**Background**
Builders of sluice gates, press platens and roll stands need to raise, lower and hold a guided load from a beam above it. They now assemble a jack, a motor and brackets themselves. We want to sell them a complete motorized worm gear screw jack, about 1,000 a year.

**Goals**
- Hold 25 kN, pull or push, with the power off.
- Lift 8 kN at 5 mm/s or more, intermittent duty, no people carried.
- Stroke 300 mm.
- Axial play at the load pin of 0.25 mm or less when new.
- Wear parts changed with the housing still on its beam.
- Works cost of 1,200 dollars or less.

**Constraints**
- Beam: 120 mm wide, 20 mm plate, with a 55 mm bore on the lifting axis. Four M12 bolts sit 45 mm either side of the axis across the beam, and 48 and 92 mm from it along the beam. The drive may hang past both sides.
- Load: a fork with a 30 mm pin, taking a tongue 30 mm thick. The load cannot turn. Retracted, the pin must come within 70 mm of the beam's upper face.
- Room: 480 mm above the beam, 460 mm across it. Mass 20 kg or less.
- Motor of our own make, exchangeable for any IEC 71 B5 motor: flange 160, spigot 110, four M8 on 130, shaft 14 x 30 with a 5 mm key. Supply 380 V, 50 Hz, three-phase. Motor to IP54.
- On the far side, a 16 mm shaft end with a 5 mm key, for coupling a second jack, must carry 10 N m.
- Indoors, dusty. The customer supplies limit switches and contactors.
- We have lathes, machining centres, gear cutting, grinding, presses, welding and a winding shop. Suppliers offer iron and light-alloy castings (no pure aluminium), forgings, mouldings, sheet metal, heat treatment and plating.

# The design

**What 25 kN asks of the screw**

The screw is C45 with a Tr30x6 thread. Its 23 mm root has 415 mm², so 25 kN gives 60 MPa. A push at full extension is the buckling case: the pin is then 408 mm below the middle of the nut. Taken as pinned at both ends, its slenderness is 408 / (23 / 4) = 71, too low for Euler; Tetmajer's line gives (335 - 0.62 x 71) x 415 = 121 kN, nearly five times the push.

**The screw travels, the nut turns**

A screw that turns in place, with a travelling nut, would have to pass through the load's fork and pin. So the nut turns in the housing and the screw slides through it, held from turning by the pinned load. Retracted, the screw's end fitting enters the beam's bore and the pin sits 55 mm below the beam's upper face. The screw's 435 mm thread then stands 425 mm above that face.

**Locking and lifting with one small motor**

A single-start worm on a 24-tooth wheel gives 6 / 24 = 0.25 mm of lift per motor turn, or 5.7 mm/s at 1,370 rpm. The lead angles are 4.8 degrees at the worm and 4.0 at the screw. Each locks once friction passes about 0.08, but vibration can undo that, so this motor, or any in its place, needs a spring-applied brake. Without friction 25 kN would turn the worm with 25,000 x 0.25 / 2π = 995 N mm, so 4 N m hold even two coupled jacks.

I estimate 14 % overall efficiency. Lifting 8 kN then takes 8,000 x 0.25 / 2π / 0.14 = 2.3 N m. A 370 W motor gives 2.56 N m; a 250 W one gives about 1.7 and would run overloaded at 8 kN. A two-start worm doubles the speed, but even at 19 % efficiency it needs 3.4 N m.

**One bronze piece for wheel and nut**

The wheel is aluminium bronze, and its bore carries the nut thread. Between the end chamfers 62 mm of thread remain, ten turns of 254 mm² each, so 25 kN presses the flanks with about 10 MPa.

Thrust ball bearings 51108 sit on both hubs, one for pull and one for push. Their outer washers float in 60.4 mm recesses, so the 38 mm journals at the hub ends take the side force.

Our hobbing machine only feeds straight through, and straight gaps would touch the worm at points. I choose gaps that wrap the worm and bear on lines. They are milled on five axes, an estimated 110 minutes a wheel, which probably makes this the dearest piece.

**A cap that sets the play**

A bolted cap would need shims to close the thrust bearings. Instead the cap screws into the pot on M80x2 until the bearings drag slightly, and two M5 set screws against the rim lock it at any angle. What play remains is the thread's, 0.14 mm at nominal sizes. The cap also guides the screw, 30.3 mm bore on 30 mm thread, with a pressed bronze bush in the base as the second guide. The bush's 55 mm collar centres the jack in the beam.

**What guards the screw**

If the limit switch fails, the extended screw would run out of the nut and drop the load. A 20 mm collar of C45, wound on its upper end, lands on the cap first, 97 mm above the beam. The motor may then pull three times its 2.56 N m; at 14 % efficiency that thrusts 7,700 x 2π / 0.25 x 0.14 = 27 kN. With the load's 8 kN it makes 35 kN, which I double for the rotor's swing. On the collar's two full turns 70 kN press the flanks with 70,000 / (2 x 254) = 138 MPa and shear the screw's thread with about 130 MPa; C45 stands both. A 4 mm spring pin, for which collar and screw are drilled together, only keeps the collar from turning.

At the other end the eye piece lands on the bush's collar. Doubled likewise, the motor's 27 kN put 54,000 / 254 = 213 MPa on the stub's neck, besides a twist still to be worked out; the neck may have to grow.

The screw's exits are close fits that dust would pass. A closed tube of 1.5 mm aluminium sheet, held to the cap by two M5 screws, covers the upper one; in steel it would weigh 0.4 kg more. At the lower one a ring brush in the bush's collar wipes the thread. It takes 5 of the bush's 19 mm and leaves 14 mm to guide the screw.

**Worm and motor on one line**

A shaft coupling needs two 30 mm shaft ends face to face. That would bring the length to about 450 mm of the 460 allowed, and adds a bought part. The cost aim settles it: the worm shaft ends in a 14 mm keyed socket that takes the motor shaft directly, and the length is 410 mm.

Driven under 25 kN, the screw needs about 60 N m, so the worm's thrust is 60 / 0.030 = 2 kN either way. Taper roller bearings 32905 and 32004 carry it into bell and end cover. Shims under the cover set 0.03 to 0.08 mm of end play. The cone on the free side slides on its seat, so the worm can be wound out towards the motor and the wheel lifted from the pot.

The worm is 42CrMo4, nitrided to keep the flanks' form, then polished.

**Housing cast round the two axes**

Base, pot and worm barrel are one ductile iron sand casting with a cross-shaped core. A weldment would need several pieces jigged at 45 mm centres and machined just the same; at 1,000 a year the casting is cheaper.

A push lifts the base off the beam. The bolt pair nearer the screw takes 92/140 of it, 8.2 kN a bolt. At 16 mm from the pot wall, over a 50 mm strip of the base, which draft leaves 11.8 mm thick there, that is about 110 MPa. Ductile iron bends under a shock there where grey iron would crack. Cover and bell see only the worm's 2 kN and the motor. The cover is plain cast iron, but the bell is sand cast in A356: in iron it would weigh 1 kg more, and a brake of about 0.8 kg would then take the jack past 20 kg. The bell's M8 threads are 9 mm long, so the motor bolts are tightened to 12 N m only.

**The weakest section is at the eye end**

The eye piece, C45, screws onto an M22x1.5 stub against the screw's shoulder. The load alone puts 25,000 / 254 = 98 MPa on the stub's 18 mm neck. Tightening adds about as much again and a twist of about 50 MPa. Together that is about 220 MPa, below the 305 MPa at which normalised C45 yields. The tightening torque, 120 N m, is twice the 60 N m that tries to turn the joint. Thread-locker and a cone-point set screw on the neck's flank secure it. The threaded hole is blind and leaves 2.5 mm above the 30 mm eye.

**A motor from our own shops**

The frame and shields are gravity die cast in A356. Iron castings would add about 3 kg and could pass the 20 kg limit. The stator has 24 slots in a 104 x 72 mm core. The rotor cage is A356 too, since pure aluminium is not on offer. Brazed copper bars would conduct better but cost more labour. A356 conducts at only 39 % of copper, so the bars are 40 mm² and the end rings 155 mm², for an estimated slip of 8.6 %.

Bearings, seals, ring brush, keys, terminal board, gland, nipple and fasteners are bought.

**Order of assembly**

1. Press the bush into the housing and the brush into the bush; lower in the wheel with its thrust bearings; set and lock the cap.
2. Wind the worm in from the motor side with its drive bearing; slide on the free bearing.
3. Bolt on the bell, pick the shims, bolt on the cover.
4. Fix the eye piece to the screw and wind the screw in from below. Wind on the collar and pin it, then screw the tube to the cap.
5. Build the motor, slide its shaft into the socket and bolt the flanges from the motor side.
6. Connect the supply and close the terminal box.

**Check against the brief**

- 25 kN pull: met by calculation; about 220 of 305 MPa at the stub's neck, tightening included.
- 25 kN push: to be tested; about 110 MPa in the base, but the pin then bears on the 2.5 mm wall under the threaded hole. Its stress must be calculated first; a shorter stub would thicken it.
- Holding without power: not met until the brake is in, then to be tested. Both gears lock on paper, but vibration could let the load creep.
- 8 kN: to be tested; 2.3 N m needed by estimate, 2.56 available.
- 5 mm/s: 5.7 by calculation, to be tested with the motor's slip.
- Intermittent duty: not shown; lifting 8 kN leaves about 280 W as heat, from which the longest run and the rest after it must be found.
- Stroke: met; the stop collar leaves 425 - 97 - 20 = 308 mm for the 300.
- Play: 0.14 mm nominal of 0.25, to be tested; thread tolerances and the pin's clearance add to it and are still to be set.
- Wear parts changed on the beam: met without the brake, as the motor draws back 30 mm of the 50 free; with the screw run out, tube and stop collar come off, then motor, bell, cover, worm, screw and cap, and the bush presses out downwards through the beam's bore.
- Pin height: met, 55 mm of 70.
- Room: 430 of 480 mm above the beam, met; 410 mm across it without the brake, for which 460 - 410 = 50 mm are left.
- Mass: 18.5 kg by calculation, about 19.3 kg with the brake; to be worked out again once that is chosen.
- IEC 71 interface: met; flange 160, spigot 110, four M8 on 130, socket 14 mm.
- Beam and fork: bolt places and the 30 mm tongue agree, but collar and eye are drawn as large as bore and pin, so their fits must be chosen.
- Supply, 380 V, 50 Hz: open until the winding's turns and wire are calculated.
- Far shaft end, 10 N m: met for strength; the key is pressed with 1,250 / (2 x 23) = 27 MPa, and C45 takes about 100. Our own motor has only 2.56 N m for both jacks together.
- IP54: to be tested; lip seals, gaskets and a gland are provided.
- Cost: not costed. The socket, the iron castings and one alloy for all the motor's castings serve it; the milled wheel and the brake work against it.

Weak spots: the stub's neck must still be worked out for the eye piece's landing; the collar's landing at full speed is to be tested, and after one the cap's set screws must be checked, since they take the load. Some dust can still pass the brush, and the tube breathes under its foot as the screw moves. Both are to be tested against dust, and the jack needs regular grease.

Open point, not yet in the model below:

- Brake: its seat behind the rear shield within the 50 mm, a way to draw the motor off despite it, the longer motor shaft and the supply of its coil have to be worked out; no release before it is in.

design.py (build123d, millimetres) builds the pieces and their assembly, and ends with product, the parts list, where each made piece names the folder of its shop programs. Its other words: bodies: what moves as one, the first standing still; joins: how the copies of a body hold; joints: a tree, each at 0 in the pose drawn; after: joints that move first; stops: copies that meet at the end of a range; couples: gears, screws, belts and cables; cables: drawn only; order: each copy with the way it comes from, and how far; show: about six seconds of the product at work; stands: false if it is held, hung or bolted down; mounted: what a wall, door or bench holds; along: threaded on before the wire is fixed; part_of: the larger machine; in_place: wound, tied or threaded where it sits; carries: the load of its use; yearly: how many are made in a year; spec: the ratings, loads, sizes and flows of such a product; lead: screwed in along its way; harnesses: wires and cables with their ends, holds and runs, cut to length; fills: oil, gas, sand, potting or vacuum in a vessel, not drawn. Part 1 of 2:

FILE: design.py
"""Motorized worm gear screw jack: 25 kN, Tr30x6, 24:1, inverted, with a clevis."""
from functools import cache
from math import acos, asin, cos, pi, radians, sin, sqrt, tan

from build123d import *


UP = (Align.CENTER, Align.CENTER, Align.MIN)
DOWN = (Align.CENTER, Align.CENTER, Align.MAX)
DRAFT, STOCK, FILLET, PRINT = 1.2, 2.5, 3, 10   # sand castings
EDGE = 0.5                                  # broken edges
K6, G6, CENTRING, RUNNING, PRESS = 0.01, 0.01, 0.03, 0.06, 0.08   # fits, taken on the shaft
PITCH = {4: 0.7, 5: 0.8, 6: 1, 8: 1.25}     # ISO 261 coarse

# Worm gear, 24:1
MODULE, TEETH, PRESSURE_ANGLE, LEAD_ANGLE, BACKLASH = 2.5, 24, 20, 4.8, 0.2
CENTRES, WORM_Z = 45, 45
WORM_LEAD = pi * MODULE / cos(radians(LEAD_ANGLE))
WHEEL_D = WORM_LEAD * TEETH / pi
WORM_D = 2 * CENTRES - WHEEL_D
WORM_TIP, WORM_ROOT, WORM_L = WORM_D + 2 * MODULE, WORM_D - 2.5 * MODULE, 36
WORM_FLOOR = WORM_LEAD / 2 - 2.5 * MODULE * tan(radians(PRESSURE_ANGLE))
WHEEL_OUTSIDE, WHEEL_FACE, THROAT_R, HOB_R = 67, 22, WORM_D / 2 - MODULE, WORM_D / 2 + 1.25 * MODULE

# Lifting screw and nut: ISO 2904 Tr30x6
TR_D, TR_LEAD, TR_ANGLE, TR_ROOT, TR_FLOOR = 30, 6, 30, 23, 2
NUT_BORE, NUT_ROOT = 24, 31
SCREW_L, TIP_CHAMFER = 435, 4
STOP_D, STOP_L, STOP_PIN_L = 42, 20, 40     # collar on the screw's tip
STOP_PHASE = (TR_LEAD / 2 + STOP_L - SCREW_L) % TR_LEAD
STUB_D, STUB_PITCH, STUB_L, STUB_NECK = 22, 1.5, 23, 18   # M22x1.5
CENTRE_D = 5                                # 60 degree centre holes
CENTRE_DEPTH = CENTRE_D / 2 / tan(radians(30))

# Clevis
CLEVIS_D, CLEVIS_L, CLEVIS_FLATS, FLAT_L, EYE_D, EYE_Z = 50, 75, 30, 61, 30, 30
CLEVIS_TAP, CLEVIS_DEPTH = STUB_L + 1.5 * STUB_PITCH, STUB_L + 3 * STUB_PITCH   # blind, so that the eye stays whole
LOCK_D, LOCK_L, LOCK_DROP, LOCK_TIP = 6, 16, 6, 1.5   # ISO 4027 set screw, 90 degree point
LOCK_GAP = 0.25                             # its tip stays off the stub's neck, so that its cone bears
NECK_FLANK = [(STUB_D / 2, LOCK_GAP - LOCK_DROP - (LOCK_TIP + STUB_D - STUB_NECK) / 2), (STUB_NECK / 2, LOCK_GAP - LOCK_DROP - LOCK_TIP / 2)]

# Bearings and seals as (bore, outside, width)
THRUST = (40, 60, 13)                       # ISO 104, 51108
FREE_BEARING = (20, 42, 15)                 # ISO 355, 32004
DRIVE_BEARING = (25, 42, 12)                # ISO 355, 32905
SEAL_D, SEAL_W = 35, 7                      # DIN 3760
BARREL_BORE, CUP_X = FREE_BEARING[1], 45
SPIGOT_D = BARREL_BORE - CENTRING
RECESS_D = THRUST[1] + 0.4                  # the thrust washers float, and the wheel's journals take the side force

# Wheel hubs, as distances from the wheel's middle
COLLAR_D, COLLAR_Z, HUB_Z, JOURNAL_D, JOURNAL_Z = 52, 14, 25, 38, 35
THRUST_Z, RECESS, NUT_CHAMFER = COLLAR_Z + THRUST[2], 5, 4
GREASE_D, GREASE_Z = 3, 20.5                # grease goes through the thrust bearings and these holes to the nut
HUB = [((JOURNAL_D - RUNNING) / 2 - EDGE, JOURNAL_Z), ((JOURNAL_D - RUNNING) / 2, JOURNAL_Z - EDGE), ((JOURNAL_D - RUNNING) / 2, HUB_Z + 1),
       ((THRUST[0] + K6) / 2, HUB_Z - 1), ((THRUST[0] + K6) / 2, COLLAR_Z), (COLLAR_D / 2, COLLAR_Z), (COLLAR_D / 2, WHEEL_FACE / 2)]

# Housing
SOLE_Z = 215
BASE_W, BASE_FRONT, BASE_BACK, BASE_T, BASE_R = 122, 107, 63, 12.5, 12
FOOT_D, FOOT_X, FOOT_Y = 14, 45, (-92, 48)  # M12; a socket passes barrel, bell and pot
POT_D, POT_H = 100, 86
BARREL_D, BARREL_L, WEB_W, END_FACE_Z = 66.5, 101, 44, 12
RIB_T, BOSS_D, BOSS_R, BOSS_TILT = 9, 20, 36, 45
FRONT_RIB = [(2 - BASE_FRONT, 6), (-60, 6), (-60, 64), (-75, 64)]
REAR_RIB = [(BASE_BACK - 3, 6), (42, 70), (42, 6)]
ROOM_D, FLOOR_Z = 74, WORM_Z - THRUST_Z + RECESS
CAP_THREAD, CAP_PITCH, CAP_MINOR, THREAD_Z, RELIEF_W = 80, 2, 77.8, 67, 4    # M80x2
END_BOLT, END_CIRCLE, END_BOLTS, END_TAP, END_DRILL = 6, 53, 3, 12, 15
NIPPLE_D, NIPPLE_PITCH, NIPPLE_TAP = 8, 1, 9                                 # DIN 71412, M8x1

# Top cap
CAP_D, CAP_T, CAP_GAP = 97, 10.5, 0.5
CAP_Z = POT_H + CAP_GAP
GRUB_D, GRUB_L, GRUB_R = 5, 12, 44          # set screws bear on the pot's rim, so the cap locks at any angle
GUIDE_D = 30.3                              # bores that guide the screw
SPANNER_D, SPANNER_R, SPANNER_DEPTH = 6, 36, 6                               # pin spanner holes
CAP_NECK, CAP_FOOT = 77, THREAD_Z + 1 - CAP_Z
CAP_SEAT, CAP_HUB = WORM_Z + THRUST_Z - CAP_Z, WORM_Z + JOURNAL_Z + 1 - CAP_Z
CAP_BORES = [(RECESS_D / 2 + EDGE, CAP_FOOT), (RECESS_D / 2, CAP_FOOT + EDGE), (RECESS_D / 2, CAP_SEAT), (JOURNAL_D / 2 + EDGE, CAP_SEAT),
             (JOURNAL_D / 2, CAP_SEAT + EDGE), (JOURNAL_D / 2, CAP_HUB), (GUIDE_D / 2, CAP_HUB)]

# Tube over the screw, held to the cap by M5 screws
TUBE_D, TUBE_T, TUBE_L, TUBE_FOOT, TUBE_CIRCLE, TUBE_TAP, TUBE_DRILL = 50, 1.5, 333, 78, 66, 11, 13

# Guide bush; its collar is the spigot for the host machine, whose bore lets the clevis through
BUSH_L, BUSH_COLLAR_D, BUSH_COLLAR_L = 9, CLEVIS_D + 5, 10
BRUSH_D, BRUSH_W, BRUSH_SEAT = 38, 4.5, 5   # drawn with its bristles parted by the screw

# End cover and shims. The fitter gauges the gap under the cover and picks a pack of 0.4 to 1.4, in steps of 0.05,
# that leaves the worm 0.03 to 0.08 of end play; the pack drawn suits nominal sizes
COVER_D, COVER_T, COVER_LIP, BOLT_HOLE = 65, 6, 2, 6.6
SHIMS, END_PLAY = (0.5, 0.15, 0.1), 0.05
SHIM_D, SHIM_BORE = COVER_D - 0.5, BARREL_BORE + 0.5
COVER_SPIGOT = BARREL_L / 2 + sum(SHIMS) - END_PLAY - CUP_X

# Motor bell: IEC 71 B5 input
FLANGE_D, FLANGE_T, FLANGE_CIRCLE, FLANGE_BOLT, REGISTER_D, REGISTER_DEPTH = 160, 9, 130, 8, 110, 4
BELL_L, BELL_FLAT, NECK_D, NECK_L, DOME_D, DOME_R, BAND_D, BAND_L = 37.5, 60, 69, 3.5, 106, 25, 109, 3
BELL_FLOOR, BELL_PAD, BELL_ROOM, BELL_THROAT = 16, 66, 84, 27
BELL_SPIGOT, BELL_BACK = BARREL_L / 2 - CUP_X, BELL_L - FLANGE_T
REGISTER_F7 = REGISTER_D + 0.05             # the standard spigot keeps its size, so this fit is in the hole
BELL_REGISTER = [(REGISTER_F7 / 2 + EDGE, BELL_L), (REGISTER_F7 / 2, BELL_L - EDGE), (REGISTER_F7 / 2, BELL_L - REGISTER_DEPTH),
                 (BELL_PAD / 2, BELL_L - REGISTER_DEPTH), (BELL_PAD / 2, BELL_FLOOR), (BELL_THROAT / 2, BELL_FLOOR)]
BELL_SEAL_SEAT = [(SEAL_D / 2 + EDGE, -BELL_SPIGOT), (SEAL_D / 2, 1 - BELL_SPIGOT), (SEAL_D / 2, SEAL_W), (BELL_THROAT / 2, SEAL_W)]
NOTCH_Y, NOTCH_Z = BASE_T + 1 - WORM_Z, (BASE_W - BARREL_L) / 2 + 1.5
MOTOR_X = -BARREL_L / 2 - BELL_L

# Worm shaft, as distances from the worm's middle
SHAFT_D, SHAFT_L, SHAFT_END = 16, 34, 96
KEY, KEY_SEAT, KEY_HUB, KEY_L, KEY_X = 5, 3, 2.3, 28, 78                     # DIN 6885
SEAT_P9, KEYWAY_D10 = KEY - 0.03, KEY + 0.05                                 # a key is tight in its shaft and slides in its hub
SOCKET_D, SOCKET_X, SOCKET_DEPTH = 14, MOTOR_X + 2, 33                       # IEC 71 shaft
SOCKET_E8 = SOCKET_D + 0.05                 # the standard shaft keeps its size, so this fit is in the hole
KEYWAY_L, CHIP_D, CHIP_W = 27, 19.5, 3      # room for the slotting tool
RUN_OUT, RUN_OUT_D, SHOULDER_D = 9, 23.5, (30, 24.5)
LAND_UNDER, UNDERCUT_W, UNDERCUT = 0.1, 2, 0.3

# Motor, IEC 71 B5, four poles; z is the distance behind its flange face, y is up, x is the rating plate's side
DIE_DRAFT, SKIN = 2, 1.5                    # gravity die castings
MOTOR_SHAFT_L, MOTOR_KEY_L, SPIGOT_H, FLANGE_HOLE, WASHER_T = 30, 22, 3.5, 10, 1.6
SPOT_D, SPOT_Z = 17, FLANGE_T - 1           # spot faces for the motor bolts
FRAME_D, FRAME_Z, FIN_Z, FIN_T, FIN_PITCH, FIN_TIP, FIN_D = 112, (30, 145), (37, 143), 2.5, 9, 65, 134
FIN_H, LEVEL_FINS, UPRIGHT_FINS = 20, 9, 8
PAD_Z, PAD_Y, PAD_SIZE, PAD_H, PAD_SPOT, PAD_TAP, PAD_DRILL = (68, 105.5), 38, (13, 21), 33, 11, 8, 10
LUG_CIRCLE, LUG_ANGLES, LUG_W, LUG_L, LUG_ROOT, LUG_TAP, LUG_DRILL = 122, (30, 150, 270), 12.5, 11.5, 14, 13, 14.5
TIE_D, TIE_HOLE, TIE_BORE, TIE_SINK = 5, 5.5, 9.5, 6.2                       # screws of the shields
COWL_D, COWL_T, COWL_END, COWL_R, COWL_SCREW_Z, COWL_ANGLES = 135, 1, 226, 35, 153, (90, 210, 330)
GRILLE, GRILLE_PITCH, GRILLE_D = 6, 8, 80
LUG_D = COWL_D - 2 * COWL_T - 0.4           # the drawn cowl slides over it
PLATE_Z, PLATE_SIZE, PLATE_R, PLATE_T = 90, (80, 38), 2.5, 0.5
RIVET_D, RIVET_L, RIVET_PILOT, RIVET_HOLE, RIVET_PITCH = 2.3, 5, 2, 2.5, 71
M4, M4_HOLE, M4_TAP, M4_DRILL, M4_WASHER = 4, 4.5, 9, 10.5, (4.3, 9, 0.8)
LOCK_WASHER = {4: (4.3, 7, 0.5), 5: (5.3, 9, 0.6), 6: (6.4, 10, 0.7), 8: (8.4, 13, 0.8)}   # DIN 9250 S

# Shields, from their outer faces
BALL_BEARING, MOTOR_SEAL = (15, 35, 11), (15, 25, 5)    # ISO 15, 6202; DIN 3760
REAR_L, EAR_L, EAR_SIZE, SHIELD_WEB, SHIELD_ROOM, SHIELD_SPIGOT = 27, 14, (17, 12), 5, 96, 4
SHIELD_HUB_D, SHIELD_HUB_L, SHOULDER_Z, WAVE_H = 44, 21, 8, 2
SHIELD_BORES = [(BALL_BEARING[1] / 2 + EDGE, SHIELD_HUB_L), (BALL_BEARING[1] / 2, SHIELD_HUB_L - EDGE), (BALL_BEARING[1] / 2, SHOULDER_Z),
                (MOTOR_SEAL[1] / 2 + 2, SHOULDER_Z), (MOTOR_SEAL[1] / 2 + 2, SHOULDER_Z - 1.5), (MOTOR_SEAL[1] / 2 + EDGE, SHOULDER_Z - 1.5),
                (MOTOR_SEAL[1] / 2, SHOULDER_Z - 2.5), (MOTOR_SEAL[1] / 2, -1)]
REAR_Z = FRAME_Z[1] + REAR_L

# Stator, rotor and fan
STATOR_D, STATOR_BORE, CORE_Z, CORE_L, AIR_GAP = 104, 63, 54, 72, 0.3
SLOTS, SLOT_R, SLOT_MOUTH, TOOTH_W, COIL_END, COIL_D = 24, (32.5, 44.5), 2.2, 3.8, 20, (67, 90)
BARS, BAR_R, ROTOR_TOOTH, SKEW, END_RING, ROTOR_BORE = 18, (20.6, 30.4), 4.7, 15, (15, 31, 10), 20   # 8.6 % slip at 2.56 N m
SHRINK, ROTOR_SHRINK, PIN_D, PIN_L, PIN_Z = 0.1, 0.03, 4, 6, 94   # the pin keys the stator when the frame is hot
FAN_Z, FAN_D, FAN_H, FAN_WALL, BLADES, FAN_BORE, FAN_FLAT, FAN_SEAT = 178, 108, 22, 2, 8, 13, 5.5, 6
FRAME_BORE = [(STATOR_D / 2 + EDGE, FRAME_Z[1]), (STATOR_D / 2, FRAME_Z[1] - 1), (STATOR_D / 2, FRAME_Z[0])]
LEADS_Z, LEADS_SLOT = CORE_Z - 6, (26, 9)   # where the winding's leads rise
CLIP_D, CLIP_W, CLIP_Z = 10, 1.25, FAN_Z + FAN_H + 0.2   # DIN 6799

# Terminal box, from its underside; y points to the flange
BOX_Z, BOX_Y, BOX_W, BOX_H, BOX_WALL, BOX_CORNER, RIM_W, RIM_H, RIM_R = 71, 65, 73, 31, 4, 8, 78, 5, 6
LID_SCREWS, LID_T, LID_CROWN, LID_CORNER, LID_SINK = 64, 5, 3, 13, 1
SEAT_W, SEAT_H, GASKET_T, SQUEEZED = 64, 22, 2, 1.5   # soft rubber, squeezed by a quarter
BOX_SCREWS, BOX_FOOT, POCKET_W, POCKET_CORNER = 50, 7, SEAT_W - 2 * BOX_WALL, 13
SEAT_STOCK, SEAT_TAP, SEAT_DRILL, POST_D = 1, 11.5, 13.5, 10
GLAND_Z, GLAND_D, GLAND_PITCH, GLAND_L, CABLE_D = 15, 16, 1.5, 8, 7                # M16x1.5

# Terminals, from the frame's milled seat. Each stud takes a coil end's lug, a thin nut, the supply's lug or links, and a nut
BOARD_AT, BOARD_SIZE, BOARD_T, BOARD_SINK, EARTH_AT = (5, -3), (26, 41), 12, 8, (-19, 16)
STUD_PITCH, STUD_SEAT, STUD_L, LINK_T, THIN_NUT, NUT_H = 15, 2, 10.5, 0.8, 2, 3.2
COIL_LUG_Z = BOARD_T + STUD_SEAT
LINK_Z = COIL_LUG_Z + LINK_T + THIN_NUT

FLIP = Rot(0, 180, 0)
NUT_PHASE = (CLEVIS_L + TR_LEAD / 2 - SOLE_Z - WORM_Z) % TR_LEAD
WORM_AXIS = Plane((0, -CENTRES, WORM_Z), x_dir=(0, 1, 0), z_dir=(1, 0, 0))
NIPPLE_FACE = Plane(WORM_AXIS.origin, x_dir=(1, 0, 0), z_dir=(0, -cos(radians(BOSS_TILT)), sin(radians(BOSS_TILT)))).offset(BOSS_R)
BOX_SEAT = Plane((0, BOX_Y, BOX_Z), x_dir=(1, 0, 0), z_dir=(0, 1, 0))
GLAND_SEAT = Location((-RIM_W / 2 + (BOX_H - GLAND_Z) * tan(radians(DIE_DRAFT)), 0, GLAND_Z), (0, -90 - DIE_DRAFT, 0))
ON_HUBS = [Location((way * THRUST[0] / 2, 0, way * GREASE_Z), (0, way * 90, 0)) for way in (1, -1)]
ON_STATOR = Location((0, FRAME_D / 2, PIN_Z), (-90, 0, 0))
ON_COWL = [Rot(0, 0, a) * Location((COWL_D / 2, 0, COWL_SCREW_Z), (0, 90, 0)) for a in COWL_ANGLES]
ON_LUGS = [Rot(0, 0, a) * Pos(LUG_CIRCLE / 2, 0, z) * turn for z, turn in zip(FRAME_Z, (FLIP, Rot())) for a in LUG_ANGLES]
ON_PADS = [Location((side * FIN_TIP, y, z), (0, side * 90, 0)) for side in (1, -1) for y in (PAD_Y, -PAD_Y) for z in PAD_Z]
ON_PLATE = [Location((FIN_TIP, 0, PLATE_Z + way * RIVET_PITCH / 2), (0, 90, 0)) for way in (1, -1)]
ON_EARS = [Rot(0, 0, a) * Location((LUG_D / 2, 0, REAR_Z - COWL_SCREW_Z), (0, 90, 0)) for a in COWL_ANGLES]
BOARD_SCREWS = [(BOARD_AT[0], BOARD_AT[1] + way * STUD_PITCH / 2) for way in (1, -1)]
LINE_STUDS, STAR_STUDS = ([(BOARD_AT[0] + side * STUD_PITCH / 2, BOARD_AT[1] + k * STUD_PITCH) for k in (-1, 0, 1)] for side in (-1, 1))


def end_bolts():
    return PolarLocations(END_CIRCLE / 2, END_BOLTS, start_angle=90)


def flange_bolts():
    return PolarLocations(FLANGE_CIRCLE / 2, 4, start_angle=45)


def tie_screws():
    return PolarLocations(LUG_CIRCLE / 2, len(LUG_ANGLES), start_angle=LUG_ANGLES[0])


def tube_screws():
    return PolarLocations(TUBE_CIRCLE / 2, 2, start_angle=45)


def square(pitch):
    return GridLocations(pitch, pitch, 2, 2)


def revolved(*section):
    """A solid of revolution from its (radius, z) corners."""
    with BuildPart() as ring:
        with BuildSketch(Plane.XZ):
            Polygon(*section, align=None)
        revolve(axis=Axis.Z)
    return ring.part


def drilled(d, depth):
    """A blind hole with the drill's point, from z = 0 down."""
    with BuildPart() as hole:
        with BuildSketch(Plane.XZ):
            Polygon((0, 0), (0, -depth - d / 2 * tan(radians(20))), (d / 2, -depth), (d / 2, 0), align=None)
        revolve(axis=Axis.Z)
    return hole.part


def tapped(d, tap, drill, fine_pitch=None):
    """A blind tapped hole, from z = 0 down."""
    with BuildPart() as hole:
        Cylinder(d / 2, tap, align=DOWN)
        add(drilled(d - (fine_pitch or PITCH[d]), drill))
    return hole.part


def groove_turn(floor_r, mouth_r, floor_w, angle, lead):
    """One right-hand turn of a thread's groove, starting on +X at z = 0."""
    mouth_w = floor_w + 2 * abs(mouth_r - floor_r) * tan(radians(angle / 2))
    with BuildPart() as turn:
        with BuildSketch(Plane.XZ):
            Polygon((floor_r, -floor_w / 2), (mouth_r, -mouth_w / 2), (mouth_r, mouth_w / 2), (floor_r, floor_w / 2), align=None)
        sweep(path=Edge.make_helix(lead, lead, floor_r), is_frenet=True)
    return turn.part


def corners(part):
    """The inside corners that the last feature made, off the parting and above the sole."""
    return [e for e in part.edges(Select.NEW) if e.center().X > 0.5 and e.center().Z > 1]


@cache
def housing_casting():
    """The housing's outside with its stock: one half, drafted from the parting through the ribs, and its mirror image."""
    slope = tan(radians(DRAFT))
    with BuildPart() as base:
        with BuildSketch(Plane.YZ):
            with Locations((-BASE_FRONT, -STOCK - 1)):
                Rectangle(BASE_FRONT + BASE_BACK, BASE_T + STOCK + 1, align=Align.MIN)
        extrude(amount=BASE_W / 2, taper=DRAFT)
        fillet(base.edges().group_by(Axis.X)[-1].sort_by(SortBy.LENGTH)[:2], BASE_R)
        fillet(base.faces().sort_by(Axis.Z)[-1].edges().filter_by(lambda e: e.center().X > 1), 2)
    with BuildPart() as ribs:
        with BuildSketch(Plane.YZ):
            Polygon(*FRONT_RIB, align=None)
            Polygon(*REAR_RIB, align=None)
        extrude(amount=RIB_T / 2, taper=DRAFT)
        fillet([side.edges().sort_by(SortBy.LENGTH)[-1] for side in ribs.faces().group_by(Axis.X)[-1]], FILLET)
    with BuildPart() as boss:
        with Locations(NIPPLE_FACE):
            Cylinder(BOSS_D / 2, BOSS_D / 2, arc_size=180, rotation=(0, 0, -90), align=(Align.CENTER, Align.MIN, Align.MAX))
        split(bisect_by=Plane(NIPPLE_FACE.origin, z_dir=NIPPLE_FACE.z_dir + (slope, 0, 0)), keep=Keep.BOTTOM)
    with BuildPart() as casting:
        with BuildSketch(Plane.YZ) as barrel:
            with Locations((-CENTRES, WORM_Z)):
                Circle(BARREL_D / 2)
            with Locations((-CENTRES, BASE_T)):
                Rectangle(WEB_W, 20)
            fillet(barrel.vertices().group_by(Axis.Y)[1], FILLET)
        extrude(amount=BASE_W / 2, taper=DRAFT)
        Cylinder(POT_D / 2, POT_H + 2 * STOCK, arc_size=180, rotation=(0, 0, -90), align=(Align.CENTER, Align.MIN, Align.MIN))
        fillet([e for e in corners(casting) if e.center().Z > FILLET], FILLET)
        split(bisect_by=Plane.YZ.offset(BARREL_L / 2 + STOCK), keep=Keep.BOTTOM)
        split(bisect_by=Plane((POT_D / 4, 0, POT_H + STOCK), z_dir=(slope, 0, 1)), keep=Keep.BOTTOM)
        for feature, radius in ((base, 2.5), (boss, 2.5), (ribs, 2)):
            add(feature.part)
            fillet(corners(casting), radius)
        mirror(about=Plane.YZ)
    return casting.part


@cache
def housing_core():
    """The cored room of pot and barrel."""
    with BuildPart() as core:
        with BuildSketch(Plane.XZ) as pot:
            bore, recess = JOURNAL_D / 2 - STOCK, THRUST[1] / 2 - STOCK
            Polygon((0, -STOCK - PRINT), (bore, -STOCK - PRINT), (bore, FLOOR_Z - RECESS + STOCK), (recess, FLOOR_Z - RECESS + STOCK), (recess, FLOOR_Z),
                    (ROOM_D / 2, FLOOR_Z), (ROOM_D / 2, POT_H + STOCK + PRINT), (0, POT_H + STOCK + PRINT), align=None)
            fillet(pot.vertices().group_by(Axis.X)[-1].sort_by(Axis.Y)[0], FILLET)
        revolve(axis=Axis.Z)
        with Locations(WORM_AXIS):
            Cylinder(BARREL_BORE / 2 - STOCK, BARREL_L + 2 * STOCK + 2 * PRINT)
    return core.part


def barrel_ends():
    """The two end faces of the barrel, z outward and y up."""
    return [Plane((way * BARREL_L / 2, -CENTRES, WORM_Z), x_dir=(0, way, 0), z_dir=(way, 0, 0)) for way in (1, -1)]


def make_housing():
    with BuildPart() as housing:
        add(housing_casting())
        add(housing_core(), mode=Mode.SUBTRACT)
        split(bisect_by=Plane.XY)
        split(bisect_by=Plane.XY.offset(POT_H), keep=Keep.BOTTOM)
        with BuildSketch(Plane.XZ):         # bush and hub bore, bearing recess, cap thread with its relief
            Polygon((0, 0), (JOURNAL_D / 2 + EDGE, 0), (JOURNAL_D / 2, EDGE), (JOURNAL_D / 2, FLOOR_Z - RECESS), (RECESS_D / 2, FLOOR_Z - RECESS),
                    (RECESS_D / 2, THREAD_Z - RELIEF_W), (CAP_THREAD / 2 + EDGE, THREAD_Z - RELIEF_W), (CAP_THREAD / 2 + EDGE, THREAD_Z),
                    (CAP_THREAD / 2, THREAD_Z), (CAP_THREAD / 2, POT_H), (0, POT_H), align=None)
        revolve(axis=Axis.Z, mode=Mode.SUBTRACT)
        with Locations(WORM_AXIS):
            Cylinder(BARREL_BORE / 2, BASE_W, mode=Mode.SUBTRACT)
        with Locations(*barrel_ends()):
            with Locations((0, END_FACE_Z - WORM_Z)):
                Box(2 * BASE_W, POT_H, BASE_R, align=(Align.CENTER, Align.MIN, Align.MIN), mode=Mode.SUBTRACT)
            Cone(BARREL_BORE / 2 - EDGE, BARREL_BORE / 2 + EDGE, 2 * EDGE, align=DOWN, mode=Mode.SUBTRACT)
            with end_bolts():
                add(tapped(END_BOLT, END_TAP, END_DRILL), mode=Mode.SUBTRACT)
        with Locations(*[(way * FOOT_X, y) for way in (1, -1) for y in FOOT_Y]):
            Cylinder(FOOT_D / 2, BASE_T + FILLET, align=UP, mode=Mode.SUBTRACT)
        with Locations(NIPPLE_FACE):
            add(tapped(NIPPLE_D, NIPPLE_TAP, BOSS_R / 2, NIPPLE_PITCH), mode=Mode.SUBTRACT)
    return housing.part


def make_top_cap():
    with BuildPart() as cap:
        with BuildSketch(Plane.XZ):
            Polygon((GUIDE_D / 2, CAP_T - EDGE), *CAP_BORES[::-1], (CAP_NECK / 2, CAP_FOOT), (CAP_THREAD / 2, CAP_FOOT + (CAP_THREAD - CAP_NECK) / 2),
                    (CAP_THREAD / 2, -RELIEF_W), (CAP_NECK / 2, -RELIEF_W), (CAP_NECK / 2, 0), (CAP_D / 2, 0),
                    (CAP_D / 2, CAP_T - EDGE), (CAP_D / 2 - EDGE, CAP_T), (GUIDE_D / 2 + EDGE, CAP_T), align=None)
        revolve(axis=Axis.Z)
        with PolarLocations(GRUB_R, 2):
            Hole(GRUB_D / 2)
        with Locations((0, SPANNER_R, CAP_T), (0, -SPANNER_R, CAP_T)):
            add(drilled(SPANNER_D, SPANNER_DEPTH), mode=Mode.SUBTRACT)
        with Locations((0, 0, CAP_T)):
            with tube_screws():
                add(tapped(TIE_D, TUBE_TAP, TUBE_DRILL), mode=Mode.SUBTRACT)
    return cap.part


def flank_point(r, z, side):
    """Where a flank of the wheel passes the radius r at the height z: as far round as the worm's thread sweeps there, rolling as a rack."""
    near, far, angles = CENTRES - r, sqrt(HOB_R ** 2 - z ** 2), []
    for across in (near + (far - near) * k / 40 for k in range(41)):
        worm_r, turn = sqrt(across ** 2 + z ** 2), acos(min(1, (CENTRES - across) / r))
        along = WORM_LEAD / 4 + BACKLASH / 2 - (worm_r - WORM_D / 2) * tan(radians(PRESSURE_ANGLE)) + side * WORM_LEAD * asin(z / worm_r) / (2 * pi)
        angles.append(2 * along / WHEEL_D + abs(turn - 2 * r * sin(turn) / WHEEL_D))
    return r * cos(max(angles)), side * r * sin(max(angles))


def tooth_gap():
    """One gap on +X. It wraps the worm, which so bears on a line across the face."""
    with BuildPart() as gap:
        for z in (k * (WHEEL_FACE + 1) / 8 for k in range(-4, 5)):
            radii = [CENTRES - sqrt(HOB_R ** 2 - z ** 2) + 2.6 * MODULE * (k / 7) ** 2 for k in range(8)]
            with BuildSketch(Plane.XY.offset(z)):
                with BuildLine():
                    left, right = (Spline([flank_point(r, z, side) for r in radii]) for side in (1, -1))
                    Line(left @ 0, right @ 0)
                    Line(left @ 1, right @ 1)
                make_face()
        loft()
    return gap.part


def make_worm_wheel():
    with BuildPart() as wheel:
        with BuildSketch(Plane.XZ):
            Polygon((NUT_BORE / 2, 0), (WHEEL_OUTSIDE / 2, 0), (WHEEL_OUTSIDE / 2, WHEEL_FACE / 2), *HUB[::-1],
                    (NUT_BORE / 2 + NUT_CHAMFER, JOURNAL_Z), (NUT_BORE / 2, JOURNAL_Z - NUT_CHAMFER), align=None)
            mirror(about=Plane.XZ)
            with Locations((CENTRES, 0)):
                Circle(THROAT_R, mode=Mode.SUBTRACT)
        revolve(axis=Axis.Z)
        # the gaps have the form that a plunged worm hob leaves, but are milled on five axes
        with PolarLocations(0, TEETH, start_angle=180 / TEETH):
            add(tooth_gap(), mode=Mode.SUBTRACT)
        with Locations(*[(0, 0, k * TR_LEAD + NUT_PHASE) for k in range(-7, 7)]):
            add(groove_turn(NUT_ROOT / 2, NUT_BORE / 2 - 0.3, TR_FLOOR, TR_ANGLE, TR_LEAD), mode=Mode.SUBTRACT)
        with Locations(*ON_HUBS):
            Hole(GREASE_D / 2, (THRUST[0] - NUT_BORE) / 2 + 1)
    return wheel.part


def worm_steps():
    """The worm shaft as (diameter, from, to), starting at the motor end."""
    drive, free = -CUP_X + DRIVE_BEARING[2], CUP_X - FREE_BEARING[2]
    neck = WORM_L / 2 + RUN_OUT
    return [(DRIVE_BEARING[0] - LAND_UNDER, SOCKET_X, -CUP_X),
            (DRIVE_BEARING[0] + K6, -CUP_X, drive - UNDERCUT_W),
            (DRIVE_BEARING[0] - 2 * UNDERCUT, drive - UNDERCUT_W, drive),
            (SHOULDER_D[0], drive, -neck),
            (RUN_OUT_D, -neck, -WORM_L / 2),
            (WORM_TIP, -WORM_L / 2, WORM_L / 2),
            (RUN_OUT_D, WORM_L / 2, neck),
            (SHOULDER_D[1], neck, free),
            (FREE_BEARING[0] - 2 * UNDERCUT, free, free + UNDERCUT_W),
            (FREE_BEARING[0] - G6, free + UNDERCUT_W, CUP_X),   # this cone slides off, so that worm and wheel come out
            (FREE_BEARING[0] - LAND_UNDER, CUP_X, SHAFT_END - SHAFT_L),
            (SHAFT_D, SHAFT_END - SHAFT_L, SHAFT_END)]


def make_worm_shaft():
    with BuildPart() as worm:
        for d, start, end in worm_steps():
            with Locations((0, 0, start)):
                Cylinder(d / 2, end - start, align=UP)
        for z, size in ((SOCKET_X, 1), (-WORM_L / 2, 2), (WORM_L / 2, 2), (SHAFT_END - SHAFT_L, 1), (SHAFT_END, 1)):
            chamfer(worm.edges().filter_by(GeomType.CIRCLE).filter_by_position(Axis.Z, z - 0.1, z + 0.1).sort_by(SortBy.RADIUS)[-1], size)
        # the flanks are nitrided, which keeps their form, and polished, not quenched and ground
        with Locations(*[(0, 0, (k + 0.25) * WORM_LEAD) for k in range(-3, 3)]):
            add(groove_turn(WORM_ROOT / 2, WORM_TIP / 2 + 0.3, WORM_FLOOR, 2 * PRESSURE_ANGLE, WORM_LEAD), mode=Mode.SUBTRACT)
        with BuildSketch(Plane.YZ.offset(SHAFT_D / 2)):
            with Locations((0, KEY_X)):
                SlotOverall(KEY_L, SEAT_P9, rotation=90)
        extrude(amount=-KEY_SEAT, mode=Mode.SUBTRACT)
        with Locations((0, 0, SHAFT_END)):
            Cone(0, CENTRE_D / 2, CENTRE_DEPTH, align=DOWN, mode=Mode.SUBTRACT)
        with Locations(Location((0, 0, SOCKET_X), (0, 180, 0))):
            add(drilled(SOCKET_E8, SOCKET_DEPTH), mode=Mode.SUBTRACT)
        with Locations((0, 0, SOCKET_X)):
            Box(SOCKET_D / 2 + KEY_HUB, KEYWAY_D10, KEYWAY_L, align=(Align.MIN, Align.CENTER, Align.MIN), mode=Mode.SUBTRACT)
        with Locations((0, 0, SOCKET_X + KEYWAY_L)):
            Cylinder(CHIP_D / 2, CHIP_W, align=UP, mode=Mode.SUBTRACT)
    return worm.part


def make_end_cover():
    bore = FREE_BEARING[0] / 2 + EDGE
    with BuildPart() as cover:
        with BuildSketch(Plane.XZ):
            Polygon((bore, COVER_T), (bore, COVER_T - COVER_LIP), (SEAL_D / 2, COVER_T - COVER_LIP), (SEAL_D / 2, 1 - COVER_SPIGOT), (SEAL_D / 2 + EDGE, -COVER_SPIGOT),
                    (SPIGOT_D / 2 - EDGE, -COVER_SPIGOT), (SPIGOT_D / 2, EDGE - COVER_SPIGOT), (SPIGOT_D / 2, 0), (COVER_D / 2, 0),
                    (COVER_D / 2, COVER_T - EDGE), (COVER_D / 2 - EDGE, COVER_T), align=None)
        revolve(axis=Axis.Z)
        with end_bolts():
            Hole(BOLT_HOLE / 2)
    return cover.part


def make_shim(thickness):
    with BuildPart() as shim:
        with BuildSketch():
            Circle(SHIM_D / 2)
            Circle(SHIM_BORE / 2, mode=Mode.SUBTRACT)
            with end_bolts():
                Circle(BOLT_HOLE / 2, mode=Mode.SUBTRACT)
        extrude(amount=thickness)
    return shim.part


@cache
def bell_casting():
    """The bell's outside with its stock. It parts at the flange's face."""
    band, back, face, foot = BELL_BACK - BAND_L, BELL_BACK - STOCK, BELL_L + STOCK, -BELL_SPIGOT - STOCK
    spigot, rim = BARREL_BORE / 2 + STOCK, FLANGE_D / 2 + STOCK
    with BuildPart() as casting:
        with BuildSketch(Plane.XZ) as section:
            with BuildLine():
                Polyline((DOME_D / 2, band), (rim - 0.5, back), (rim, face), (0, face), (0, foot), (spigot, foot),
                         (spigot + 0.5, -STOCK), (NECK_D / 2 - 0.3, -STOCK), (NECK_D / 2, NECK_L))
                RadiusArc((NECK_D / 2, NECK_L), (DOME_D / 2, band), -DOME_R)
            make_face()
            for corner in ((DOME_D / 2, band), (NECK_D / 2, NECK_L), (spigot, -STOCK)):
                fillet(section.vertices().sort_by_distance(corner)[0], 2)
        revolve(axis=Axis.Z)
        split(bisect_by=Plane((0, -BELL_FLAT, BELL_L), z_dir=(0, 1, tan(radians(DRAFT)))))
    return casting.part


def bell_core():
    """The room round the worm's socket, with its print."""
    face, floor = BELL_L + STOCK, BELL_FLOOR + STOCK
    with BuildPart() as core:
        with BuildSketch(Plane.XZ) as section:
            Polygon((0, floor), (BELL_ROOM / 2, floor), (BELL_ROOM / 2 + 1, face), (BELL_ROOM / 2, face + PRINT), (0, face + PRINT), align=None)
            fillet(section.vertices().sort_by_distance((BELL_ROOM / 2, floor))[0], 9)
        revolve(axis=Axis.Z)
    return core.part


def make_motor_bell():
    with BuildPart() as bell:
        add(bell_casting())
        add(bell_core(), mode=Mode.SUBTRACT)
        with BuildSketch(Plane.XZ):         # the turned faces
            Polygon(*BELL_SEAL_SEAT[::-1], (SPIGOT_D / 2 - EDGE, -BELL_SPIGOT), (SPIGOT_D / 2, EDGE - BELL_SPIGOT), (SPIGOT_D / 2, 0), (BAND_D / 2, 0), (BAND_D / 2, BELL_BACK),
                    (FLANGE_D / 2 - EDGE, BELL_BACK), (FLANGE_D / 2, BELL_BACK + EDGE), (FLANGE_D / 2, BELL_L - EDGE), (FLANGE_D / 2 - EDGE, BELL_L), *BELL_REGISTER, align=None)
        revolve(axis=Axis.Z, mode=Mode.INTERSECT)
        with Locations((0, NOTCH_Y, NOTCH_Z)):   # clears the base
            Box(FLANGE_D, FLANGE_D, BELL_L, align=(Align.CENTER, Align.MAX, Align.MAX), mode=Mode.SUBTRACT)
        with end_bolts():
            Hole(BOLT_HOLE / 2)
        with flange_bolts():
            Hole(FLANGE_BOLT / 2)
    return bell.part


def make_guide_bush():
    fit, collar, bore = (JOURNAL_D + PRESS) / 2, BUSH_COLLAR_D / 2, GUIDE_D / 2
    with BuildPart() as bush:
        with BuildSketch(Plane.XZ):
            Polygon((bore, BUSH_L - EDGE), (bore, BRUSH_SEAT - BUSH_COLLAR_L), (BRUSH_D / 2, BRUSH_SEAT - BUSH_COLLAR_L),
                    (BRUSH_D / 2, EDGE - BUSH_COLLAR_L), (BRUSH_D / 2 + EDGE, -BUSH_COLLAR_L), (collar - EDGE, -BUSH_COLLAR_L), (collar, EDGE - BUSH_COLLAR_L), (collar, 0),
                    (fit, 0), (fit, BUSH_L - 1), (fit - EDGE, BUSH_L), (bore + EDGE, BUSH_L), align=None)
        revolve(axis=Axis.Z)
    return bush.part


def make_lifting_screw():
    # the thread is cut on the lathe, not rolled
    with BuildPart() as screw:
        with BuildSketch(Plane.XZ):
            Polygon((0, -STUB_L), (STUB_D / 2 - 1, -STUB_L), (STUB_D / 2, 1 - STUB_L), *NECK_FLANK, (STUB_NECK / 2, 0), (TR_D / 2, 0),
                    (TR_D / 2, SCREW_L - TIP_CHAMFER), (TR_D / 2 - TIP_CHAMFER, SCREW_L), (CENTRE_D / 2, SCREW_L), (0, SCREW_L - CENTRE_DEPTH), align=None)
        revolve(axis=Axis.Z)
        with Locations(*[(0, 0, z) for z in range(-TR_LEAD, SCREW_L + TR_LEAD // 2, TR_LEAD)]):
            add(groove_turn(TR_ROOT / 2, TR_D / 2 + 0.3, TR_FLOOR, TR_ANGLE, TR_LEAD), mode=Mode.SUBTRACT)
        with Locations(Location((0, 0, SCREW_L - STOP_L / 2), (90, 0, 0))):   # the stop collar's pin
            Cylinder(PIN_D / 2, 2 * TR_D, mode=Mode.SUBTRACT)
    return screw.part


def make_stop_collar():
    """It is wound on flush with the screw's tip, and both are drilled together for the pin."""
    bore, mouth, r = NUT_BORE / 2, NUT_BORE / 2 + NUT_CHAMFER, STOP_D / 2
    with BuildPart() as collar:
        add(revolved((mouth, 0), (r - EDGE, 0), (r, EDGE), (r, STOP_L - EDGE), (r - EDGE, STOP_L), (mouth, STOP_L), (bore, STOP_L - NUT_CHAMFER), (bore, NUT_CHAMFER)))
        with Locations(*[(0, 0, k * TR_LEAD + STOP_PHASE) for k in range(-1, 3)]):
            add(groove_turn(NUT_ROOT / 2, NUT_BORE / 2 - 0.3, TR_FLOOR, TR_ANGLE, TR_LEAD), mode=Mode.SUBTRACT)
        with Locations(Location((0, 0, STOP_L / 2), (90, 0, 0))):
            Cylinder(PIN_D / 2, 2 * STOP_D, mode=Mode.SUBTRACT)
    return collar.part


def make_screw_tube():
    """Rolled from sheet, with its foot and lid welded on."""
    r, bore = TUBE_D / 2, TUBE_D / 2 - TUBE_T
    with BuildPart() as tube:
        add(revolved((bore, 0), (TUBE_FOOT / 2, 0), (TUBE_FOOT / 2, TUBE_T), (r, TUBE_T), (r, TUBE_L), (0, TUBE_L), (0, TUBE_L - TUBE_T), (bore, TUBE_L - TUBE_T)))
        with tube_screws():
            Hole(TIE_HOLE / 2)
    return tube.part


def make_clevis():
    """It is tightened on the screw's shoulder to 120 N m. At whatever angle it stops, its set screw wedges against the flank of the stub's neck."""
    with BuildPart() as clevis:
        Cylinder(CLEVIS_D / 2, CLEVIS_L, align=UP)
        chamfer(clevis.edges().filter_by(GeomType.CIRCLE), 1)
        with GridLocations(0, CLEVIS_FLATS + CLEVIS_D, 1, 2):
            Box(CLEVIS_D, CLEVIS_D, FLAT_L, align=UP, mode=Mode.SUBTRACT)
        with Locations(Location((0, 0, EYE_Z), (90, 0, 0))):
            Cylinder(EYE_D / 2, CLEVIS_D, mode=Mode.SUBTRACT)
        chamfer(clevis.edges(Select.LAST).filter_by(GeomType.CIRCLE), EDGE)
        with Locations((0, 0, CLEVIS_L)):
            Cylinder(STUB_D / 2, CLEVIS_TAP, align=DOWN, mode=Mode.SUBTRACT)
            Cylinder((STUB_D - STUB_PITCH) / 2, CLEVIS_DEPTH, align=DOWN, mode=Mode.SUBTRACT)
        with Locations(Location((0, 0, CLEVIS_L - LOCK_DROP), (90, 0, 0))):
            Cylinder(LOCK_D / 2, CLEVIS_D, align=UP, mode=Mode.SUBTRACT)
    return clevis.part


# The motor

def fin(reach):
    """A cooling fin along z whose round tip lies at x = reach."""
    with BuildPart() as blade:
        with BuildSketch(Plane.YZ.offset(reach - FIN_H)):
            Rectangle(FIN_T + 2 * FIN_H * tan(radians(DIE_DRAFT)), FIN_Z[1] - FIN_Z[0])
        extrude(amount=FIN_H, taper=DIE_DRAFT)
        fillet(blade.edges().group_by(Axis.X)[-1].filter_by(Axis.Z), 1)
    return blade.part


def lug_places():
    """Each lug's root, with z along the way in which its die slide leaves."""
    ways = [Vector(1, 0), Vector(-1, 0), Vector(0, -1)]
    return [Plane(at.position - way * LUG_ROOT, x_dir=(0, 0, 1), z_dir=way) for at, way in zip(tie_screws(), ways)]


@cache
def frame_casting():
    """The finned frame with its stock. Four slides form the outside."""
    start, end, middle = FRAME_Z[0] - SKIN, FRAME_Z[1] + SKIN, sum(FRAME_Z) / 2
    reach = lambda offset: min(FIN_TIP, sqrt(FIN_D ** 2 / 4 - offset ** 2))
    with BuildPart() as frame:
        for root in lug_places():
            with BuildSketch(root):
                with Locations((FRAME_Z[0], 0), (FRAME_Z[1], 0)):
                    Rectangle(2 * LUG_L, LUG_W)
            extrude(amount=2 * LUG_ROOT, taper=DIE_DRAFT)
        with Locations((0, 0, middle)):
            Cylinder(LUG_D / 2, end - start, mode=Mode.INTERSECT)
        for count, angles, lower in ((LEVEL_FINS, (0, 180), 0), (UPRIGHT_FINS, (90, 270), SKIN)):
            for offset in ((k - (count - 1) / 2) * FIN_PITCH for k in range(count)):
                with Locations(*[Rot(0, 0, a) * Pos(0, offset, sum(FIN_Z) / 2) for a in angles]):
                    add(fin(reach(offset) - lower))
        with BuildSketch(BOX_SEAT.offset(SEAT_STOCK)):
            RectangleRounded(SEAT_W, SEAT_W, RIM_R)
        extrude(amount=-SEAT_H - SEAT_STOCK, taper=-DIE_DRAFT)
        with BuildSketch(BOX_SEAT.offset(SEAT_STOCK)):
            Polygon(*octagon(POCKET_W, POCKET_CORNER), align=None)
        extrude(amount=2 - SEAT_H - SEAT_STOCK, taper=DIE_DRAFT, mode=Mode.SUBTRACT)
        with BuildSketch(BOX_SEAT.offset(SEAT_STOCK)):   # posts for the terminal board, and a boss in the corner for the earth screw
            with Locations(*BOARD_SCREWS):
                Circle(POST_D / 2)
            with Locations(EARTH_AT):
                SlotCenterPoint((-2, 2), (0, 0), POST_D)
        extrude(amount=-SEAT_H, taper=-DIE_DRAFT)
        with Locations((0, 0, middle)):
            Cylinder(FRAME_D / 2, end - start)
        with BuildSketch(*map(Plane, ON_PADS)):   # bosses for detachable feet
            Rectangle(*PAD_SIZE)
        extrude(amount=-PAD_H, taper=-DIE_DRAFT)
        with Locations(*ON_PADS):
            Cone(PAD_SPOT / 2 - 0.7, PAD_SPOT / 2, 0.8, align=DOWN, mode=Mode.SUBTRACT)
        with Locations(*ON_PLATE):
            Cone(3, 2.5, 12, align=DOWN)
        with BuildSketch(BOX_SEAT):         # way for the winding's leads
            with Locations((0, BOX_Z - LEADS_Z)):
                SlotOverall(*LEADS_SLOT)
        extrude(amount=BOX_WALL - SEAT_H, taper=DIE_DRAFT, mode=Mode.SUBTRACT)
        add(frame_core(), mode=Mode.SUBTRACT)
    return frame.part


def frame_core():
    """The cast bore, drafted from both ends."""
    mouth, start, end = STATOR_D / 2 - 1, FRAME_Z[0] - SKIN, FRAME_Z[1] + SKIN
    return revolved((0, start), (mouth, start), (mouth - 1.2, (start + end) / 2), (mouth, end), (0, end))


def make_motor_frame():
    with BuildPart() as frame:
        add(frame_casting())
        add(revolved((FLANGE_D, FRAME_Z[0]), (FLANGE_D, FRAME_Z[1]), *FRAME_BORE), mode=Mode.INTERSECT)
        split(bisect_by=BOX_SEAT, keep=Keep.BOTTOM)
        with Locations(*ON_LUGS):
            add(tapped(TIE_D, LUG_TAP, LUG_DRILL), mode=Mode.SUBTRACT)
        with Locations(*ON_PADS):
            add(tapped(TIE_D, PAD_TAP, PAD_DRILL), mode=Mode.SUBTRACT)
        with Locations(ON_STATOR):
            Hole(PIN_D / 2, PIN_L)
        with Locations(*ON_PLATE):
            add(drilled(RIVET_PILOT, RIVET_L + 1), mode=Mode.SUBTRACT)
        with Locations(BOX_SEAT):
            with square(BOX_SCREWS):
                add(tapped(M4, SEAT_TAP, SEAT_DRILL), mode=Mode.SUBTRACT)
            with Locations(EARTH_AT):
                add(tapped(M4, SEAT_TAP, SEAT_DRILL), mode=Mode.SUBTRACT)
            with Locations(*BOARD_SCREWS):
                add(tapped(M4, M4_TAP, M4_DRILL), mode=Mode.SUBTRACT)
    return frame.part


def shield_room(length):
    """What the die leaves open inside a shield: the room for the coil ends, and the hub's cored hole."""
    top, room, hub = length + SHIELD_SPIGOT + SKIN, SHIELD_ROOM / 2, SHIELD_HUB_D / 2
    seat, seal = BALL_BEARING[1] / 2 - SKIN, MOTOR_SEAL[1] / 2 - SKIN
    with BuildPart() as hollow:
        with BuildSketch(Plane.XZ) as section:
            Polygon((0, 0), (seal - 0.4, 0), (seal, SHOULDER_Z + SKIN), (seat - 0.5, SHOULDER_Z + SKIN), (seat, SHIELD_HUB_L), (hub, SHIELD_HUB_L),
                    (hub + 1, SHIELD_WEB), (room - 1, SHIELD_WEB), (room, top), (0, top), align=None)
            fillet(section.vertices().filter_by_position(Axis.Y, SHIELD_WEB, SHIELD_WEB), FILLET)
            fillet(section.vertices().sort_by_distance((seat, SHOULDER_Z + SKIN))[0], SKIN)
        revolve(axis=Axis.Z)
    return hollow.part


def shield_spigot(length):
    """The turned spigot that enters the frame, and the joint face, from the open end outward."""
    r, top = (STATOR_D - CENTRING) / 2, length + SHIELD_SPIGOT
    return [(r - EDGE, top), (r, top - EDGE), (r, length), (FLANGE_D / 2, length)]


@cache
def flange_casting():
    """The flange shield with its stock. It parts at the flange's face."""
    joint, rim, ring, body = FRAME_Z[0] + SKIN, FLANGE_D / 2 + SKIN, REGISTER_D / 2, FRAME_D / 2
    with BuildPart() as shield:
        for root in lug_places():
            with BuildSketch(Plane.XY.offset(FLANGE_T - 1)):
                with Locations(root.origin + root.z_dir * LUG_ROOT):
                    Rectangle(2 * LUG_ROOT, LUG_W, rotation=Vector(1, 0).get_angle(root.z_dir))
                Circle(LUG_D / 2 + 0.8, mode=Mode.INTERSECT)
            extrude(amount=joint - FLANGE_T + 1, taper=DIE_DRAFT)
        with BuildSketch(Plane.XZ) as section:
            Polygon((0, 0), (ring - 7, 0), (ring - 5, -SPIGOT_H - SKIN), (ring + 1.2, -SPIGOT_H - SKIN), (ring + SKIN, -SKIN), (rim, -SKIN), (rim - 0.5, FLANGE_T),
                    (body + 0.4, FLANGE_T), (body - 0.4, joint), (STATOR_D / 2 + SKIN, joint), (STATOR_D / 2 + 1.2, joint + SHIELD_SPIGOT), (0, joint + SHIELD_SPIGOT), align=None)
            for corner in ((ring - 7, 0), (ring + SKIN, -SKIN), (body, FLANGE_T), (STATOR_D / 2 + SKIN, joint)):
                fillet(section.vertices().sort_by_distance(corner)[0], SKIN)
        revolve(axis=Axis.Z)
        add(shield_room(FRAME_Z[0]), mode=Mode.SUBTRACT)
    return shield.part


def make_flange_shield():
    # IEC 60072 FF130, spigot 110 j6
    spigot, rim, top = REGISTER_D / 2, FLANGE_D / 2, FRAME_Z[0] + SHIELD_SPIGOT
    with BuildPart() as shield:
        add(flange_casting())
        add(revolved((SHIELD_BORES[0][0], top), *SHIELD_BORES, (SHIELD_BORES[-1][0], -SPIGOT_H), (spigot - EDGE, -SPIGOT_H), (spigot, EDGE - SPIGOT_H), (spigot, 0),
                     (rim - EDGE, 0), (rim, EDGE), *shield_spigot(FRAME_Z[0])[::-1]), mode=Mode.INTERSECT)
        with Locations((0, 0, FRAME_Z[0])):
            with flange_bolts():
                CounterBoreHole(FLANGE_HOLE / 2, SPOT_D / 2, FRAME_Z[0] - SPOT_Z)
        with Locations(FLIP):
            with tie_screws():
                CounterBoreHole(TIE_HOLE / 2, TIE_BORE / 2, TIE_SINK)
    return shield.part


@cache
def rear_casting():
    """The rear shield with its stock. It parts at the joint face."""
    joint, body = REAR_L + SKIN, FRAME_D / 2
    with BuildPart() as shield:
        with BuildSketch(Plane.XY.offset(joint)):
            with PolarLocations(LUG_D / 2 + SKIN - EAR_SIZE[0] / 2, len(LUG_ANGLES + COWL_ANGLES), start_angle=LUG_ANGLES[0]):
                RectangleRounded(*EAR_SIZE, 2)
        extrude(amount=-EAR_L - SKIN, taper=DIE_DRAFT)
        with BuildSketch(Plane.XZ) as section:
            Polygon((0, 0), (body - 3, 0), (body - 2, joint), (STATOR_D / 2 + 1.2, joint + SHIELD_SPIGOT), (0, joint + SHIELD_SPIGOT), align=None)
            fillet(section.vertices().sort_by_distance((body, 0))[0], 2 * FILLET)
        revolve(axis=Axis.Z)
        add(shield_room(REAR_L), mode=Mode.SUBTRACT)
    return shield.part


def make_rear_shield():
    with BuildPart() as shield:
        add(rear_casting())
        add(revolved((SHIELD_BORES[0][0], REAR_L + SHIELD_SPIGOT), *SHIELD_BORES, (LUG_D / 2, -1), (LUG_D / 2, REAR_L), *shield_spigot(REAR_L)[2::-1]), mode=Mode.INTERSECT)
        with tie_screws():
            Hole(TIE_HOLE / 2)
        with Locations(*ON_EARS):
            add(tapped(M4, M4_TAP, M4_DRILL), mode=Mode.SUBTRACT)
    return shield.part


def slots(count, radii, tooth):
    """A lamination's slots between teeth of even width."""
    half = lambda r: r * tan(pi / count) - tooth / 2
    inner, outer = radii
    with BuildSketch() as slot:
        Polygon((inner, -half(inner)), (outer, -half(outer)), (outer, half(outer)), (inner, half(inner)), align=None)
        fillet(slot.vertices().group_by(Axis.X)[-1], round(half(outer) * 0.64, 1))
    with BuildSketch() as ring:
        with PolarLocations(0, count, start_angle=180 / count):
            add(slot.sketch)
    return ring.sketch


def make_stator_core():
    with BuildPart() as core:
        with BuildSketch():
            Circle((STATOR_D + SHRINK) / 2)
            Circle(STATOR_BORE / 2, mode=Mode.SUBTRACT)
            add(slots(SLOTS, SLOT_R, TOOTH_W), mode=Mode.SUBTRACT)
            with PolarLocations(STATOR_BORE / 2, SLOTS, start_angle=180 / SLOTS):
                Rectangle(4, SLOT_MOUTH, mode=Mode.SUBTRACT)
            with Locations((0, FRAME_D / 2)):   # a stamped keyway, which slides along the frame's pin
                Rectangle(PIN_D + 0.2, 2 * PIN_L + EDGE, mode=Mode.SUBTRACT)
        extrude(amount=CORE_L)
    return core.part


def make_stator_winding():
    with BuildPart() as winding:
        with BuildSketch(Plane.XY.offset(-COIL_END / 2)):
            add(slots(SLOTS, SLOT_R, TOOTH_W))
        extrude(amount=CORE_L + COIL_END)
        with BuildSketch(Plane.XZ):
            with Locations(*[(sum(COIL_D) / 4, z) for z in (-COIL_END / 2 - 1, CORE_L + COIL_END / 2 + 1)]):
                RectangleRounded((COIL_D[1] - COIL_D[0]) / 2, COIL_END - 2, 3)
        revolve(axis=Axis.Z)
    return winding.part


@cache
def rotor_bars():
    """The cage's bars, skewed by one stator slot."""
    return [Solid.extrude_linear_with_rotation(bar, (0, 0, 0), (0, 0, CORE_L), SKEW) for bar in slots(BARS, BAR_R, ROTOR_TOOTH).faces()]


def make_rotor_core(stock=0):
    with BuildPart() as core:
        Cylinder(STATOR_BORE / 2 - AIR_GAP + stock, CORE_L, align=UP)
        Hole(ROTOR_BORE / 2 - stock)
        add(rotor_bars(), mode=Mode.SUBTRACT)
    return core.part


def make_rotor_cage():
    inner, outer, high = END_RING
    with BuildPart() as cage:
        with BuildSketch(Plane.XZ):
            for face, way in ((0, -1), (CORE_L, 1)):
                Polygon(*[(inner, face), (outer, face), (outer - EDGE, face + way * high), (inner + EDGE, face + way * high)][::way], align=None)
        revolve(axis=Axis.Z)
        add(rotor_bars())
    return cage.part

def motor_steps():
    """The motor shaft as (diameter, from, to), starting at the drive end."""
    bore, _, width = BALL_BEARING
    front, rear, clip = SHOULDER_Z + width, REAR_Z - SHOULDER_Z - WAVE_H - width, CLIP_Z
    return [(SOCKET_D, -MOTOR_SHAFT_L, 0), (bore - LAND_UNDER, 0, SHOULDER_Z), (bore + K6, SHOULDER_Z, front), (ROTOR_BORE - 1, front, CORE_Z),
            (ROTOR_BORE + ROTOR_SHRINK, CORE_Z, CORE_Z + CORE_L), (ROTOR_BORE - 1, CORE_Z + CORE_L, rear), (bore + K6, rear, rear + width),
            (bore - LAND_UNDER, rear + width, FAN_Z), (FAN_BORE + PRESS, FAN_Z, clip), (CLIP_D, clip, clip + CLIP_W), (FAN_BORE - RUNNING, clip + CLIP_W, clip + 4)]
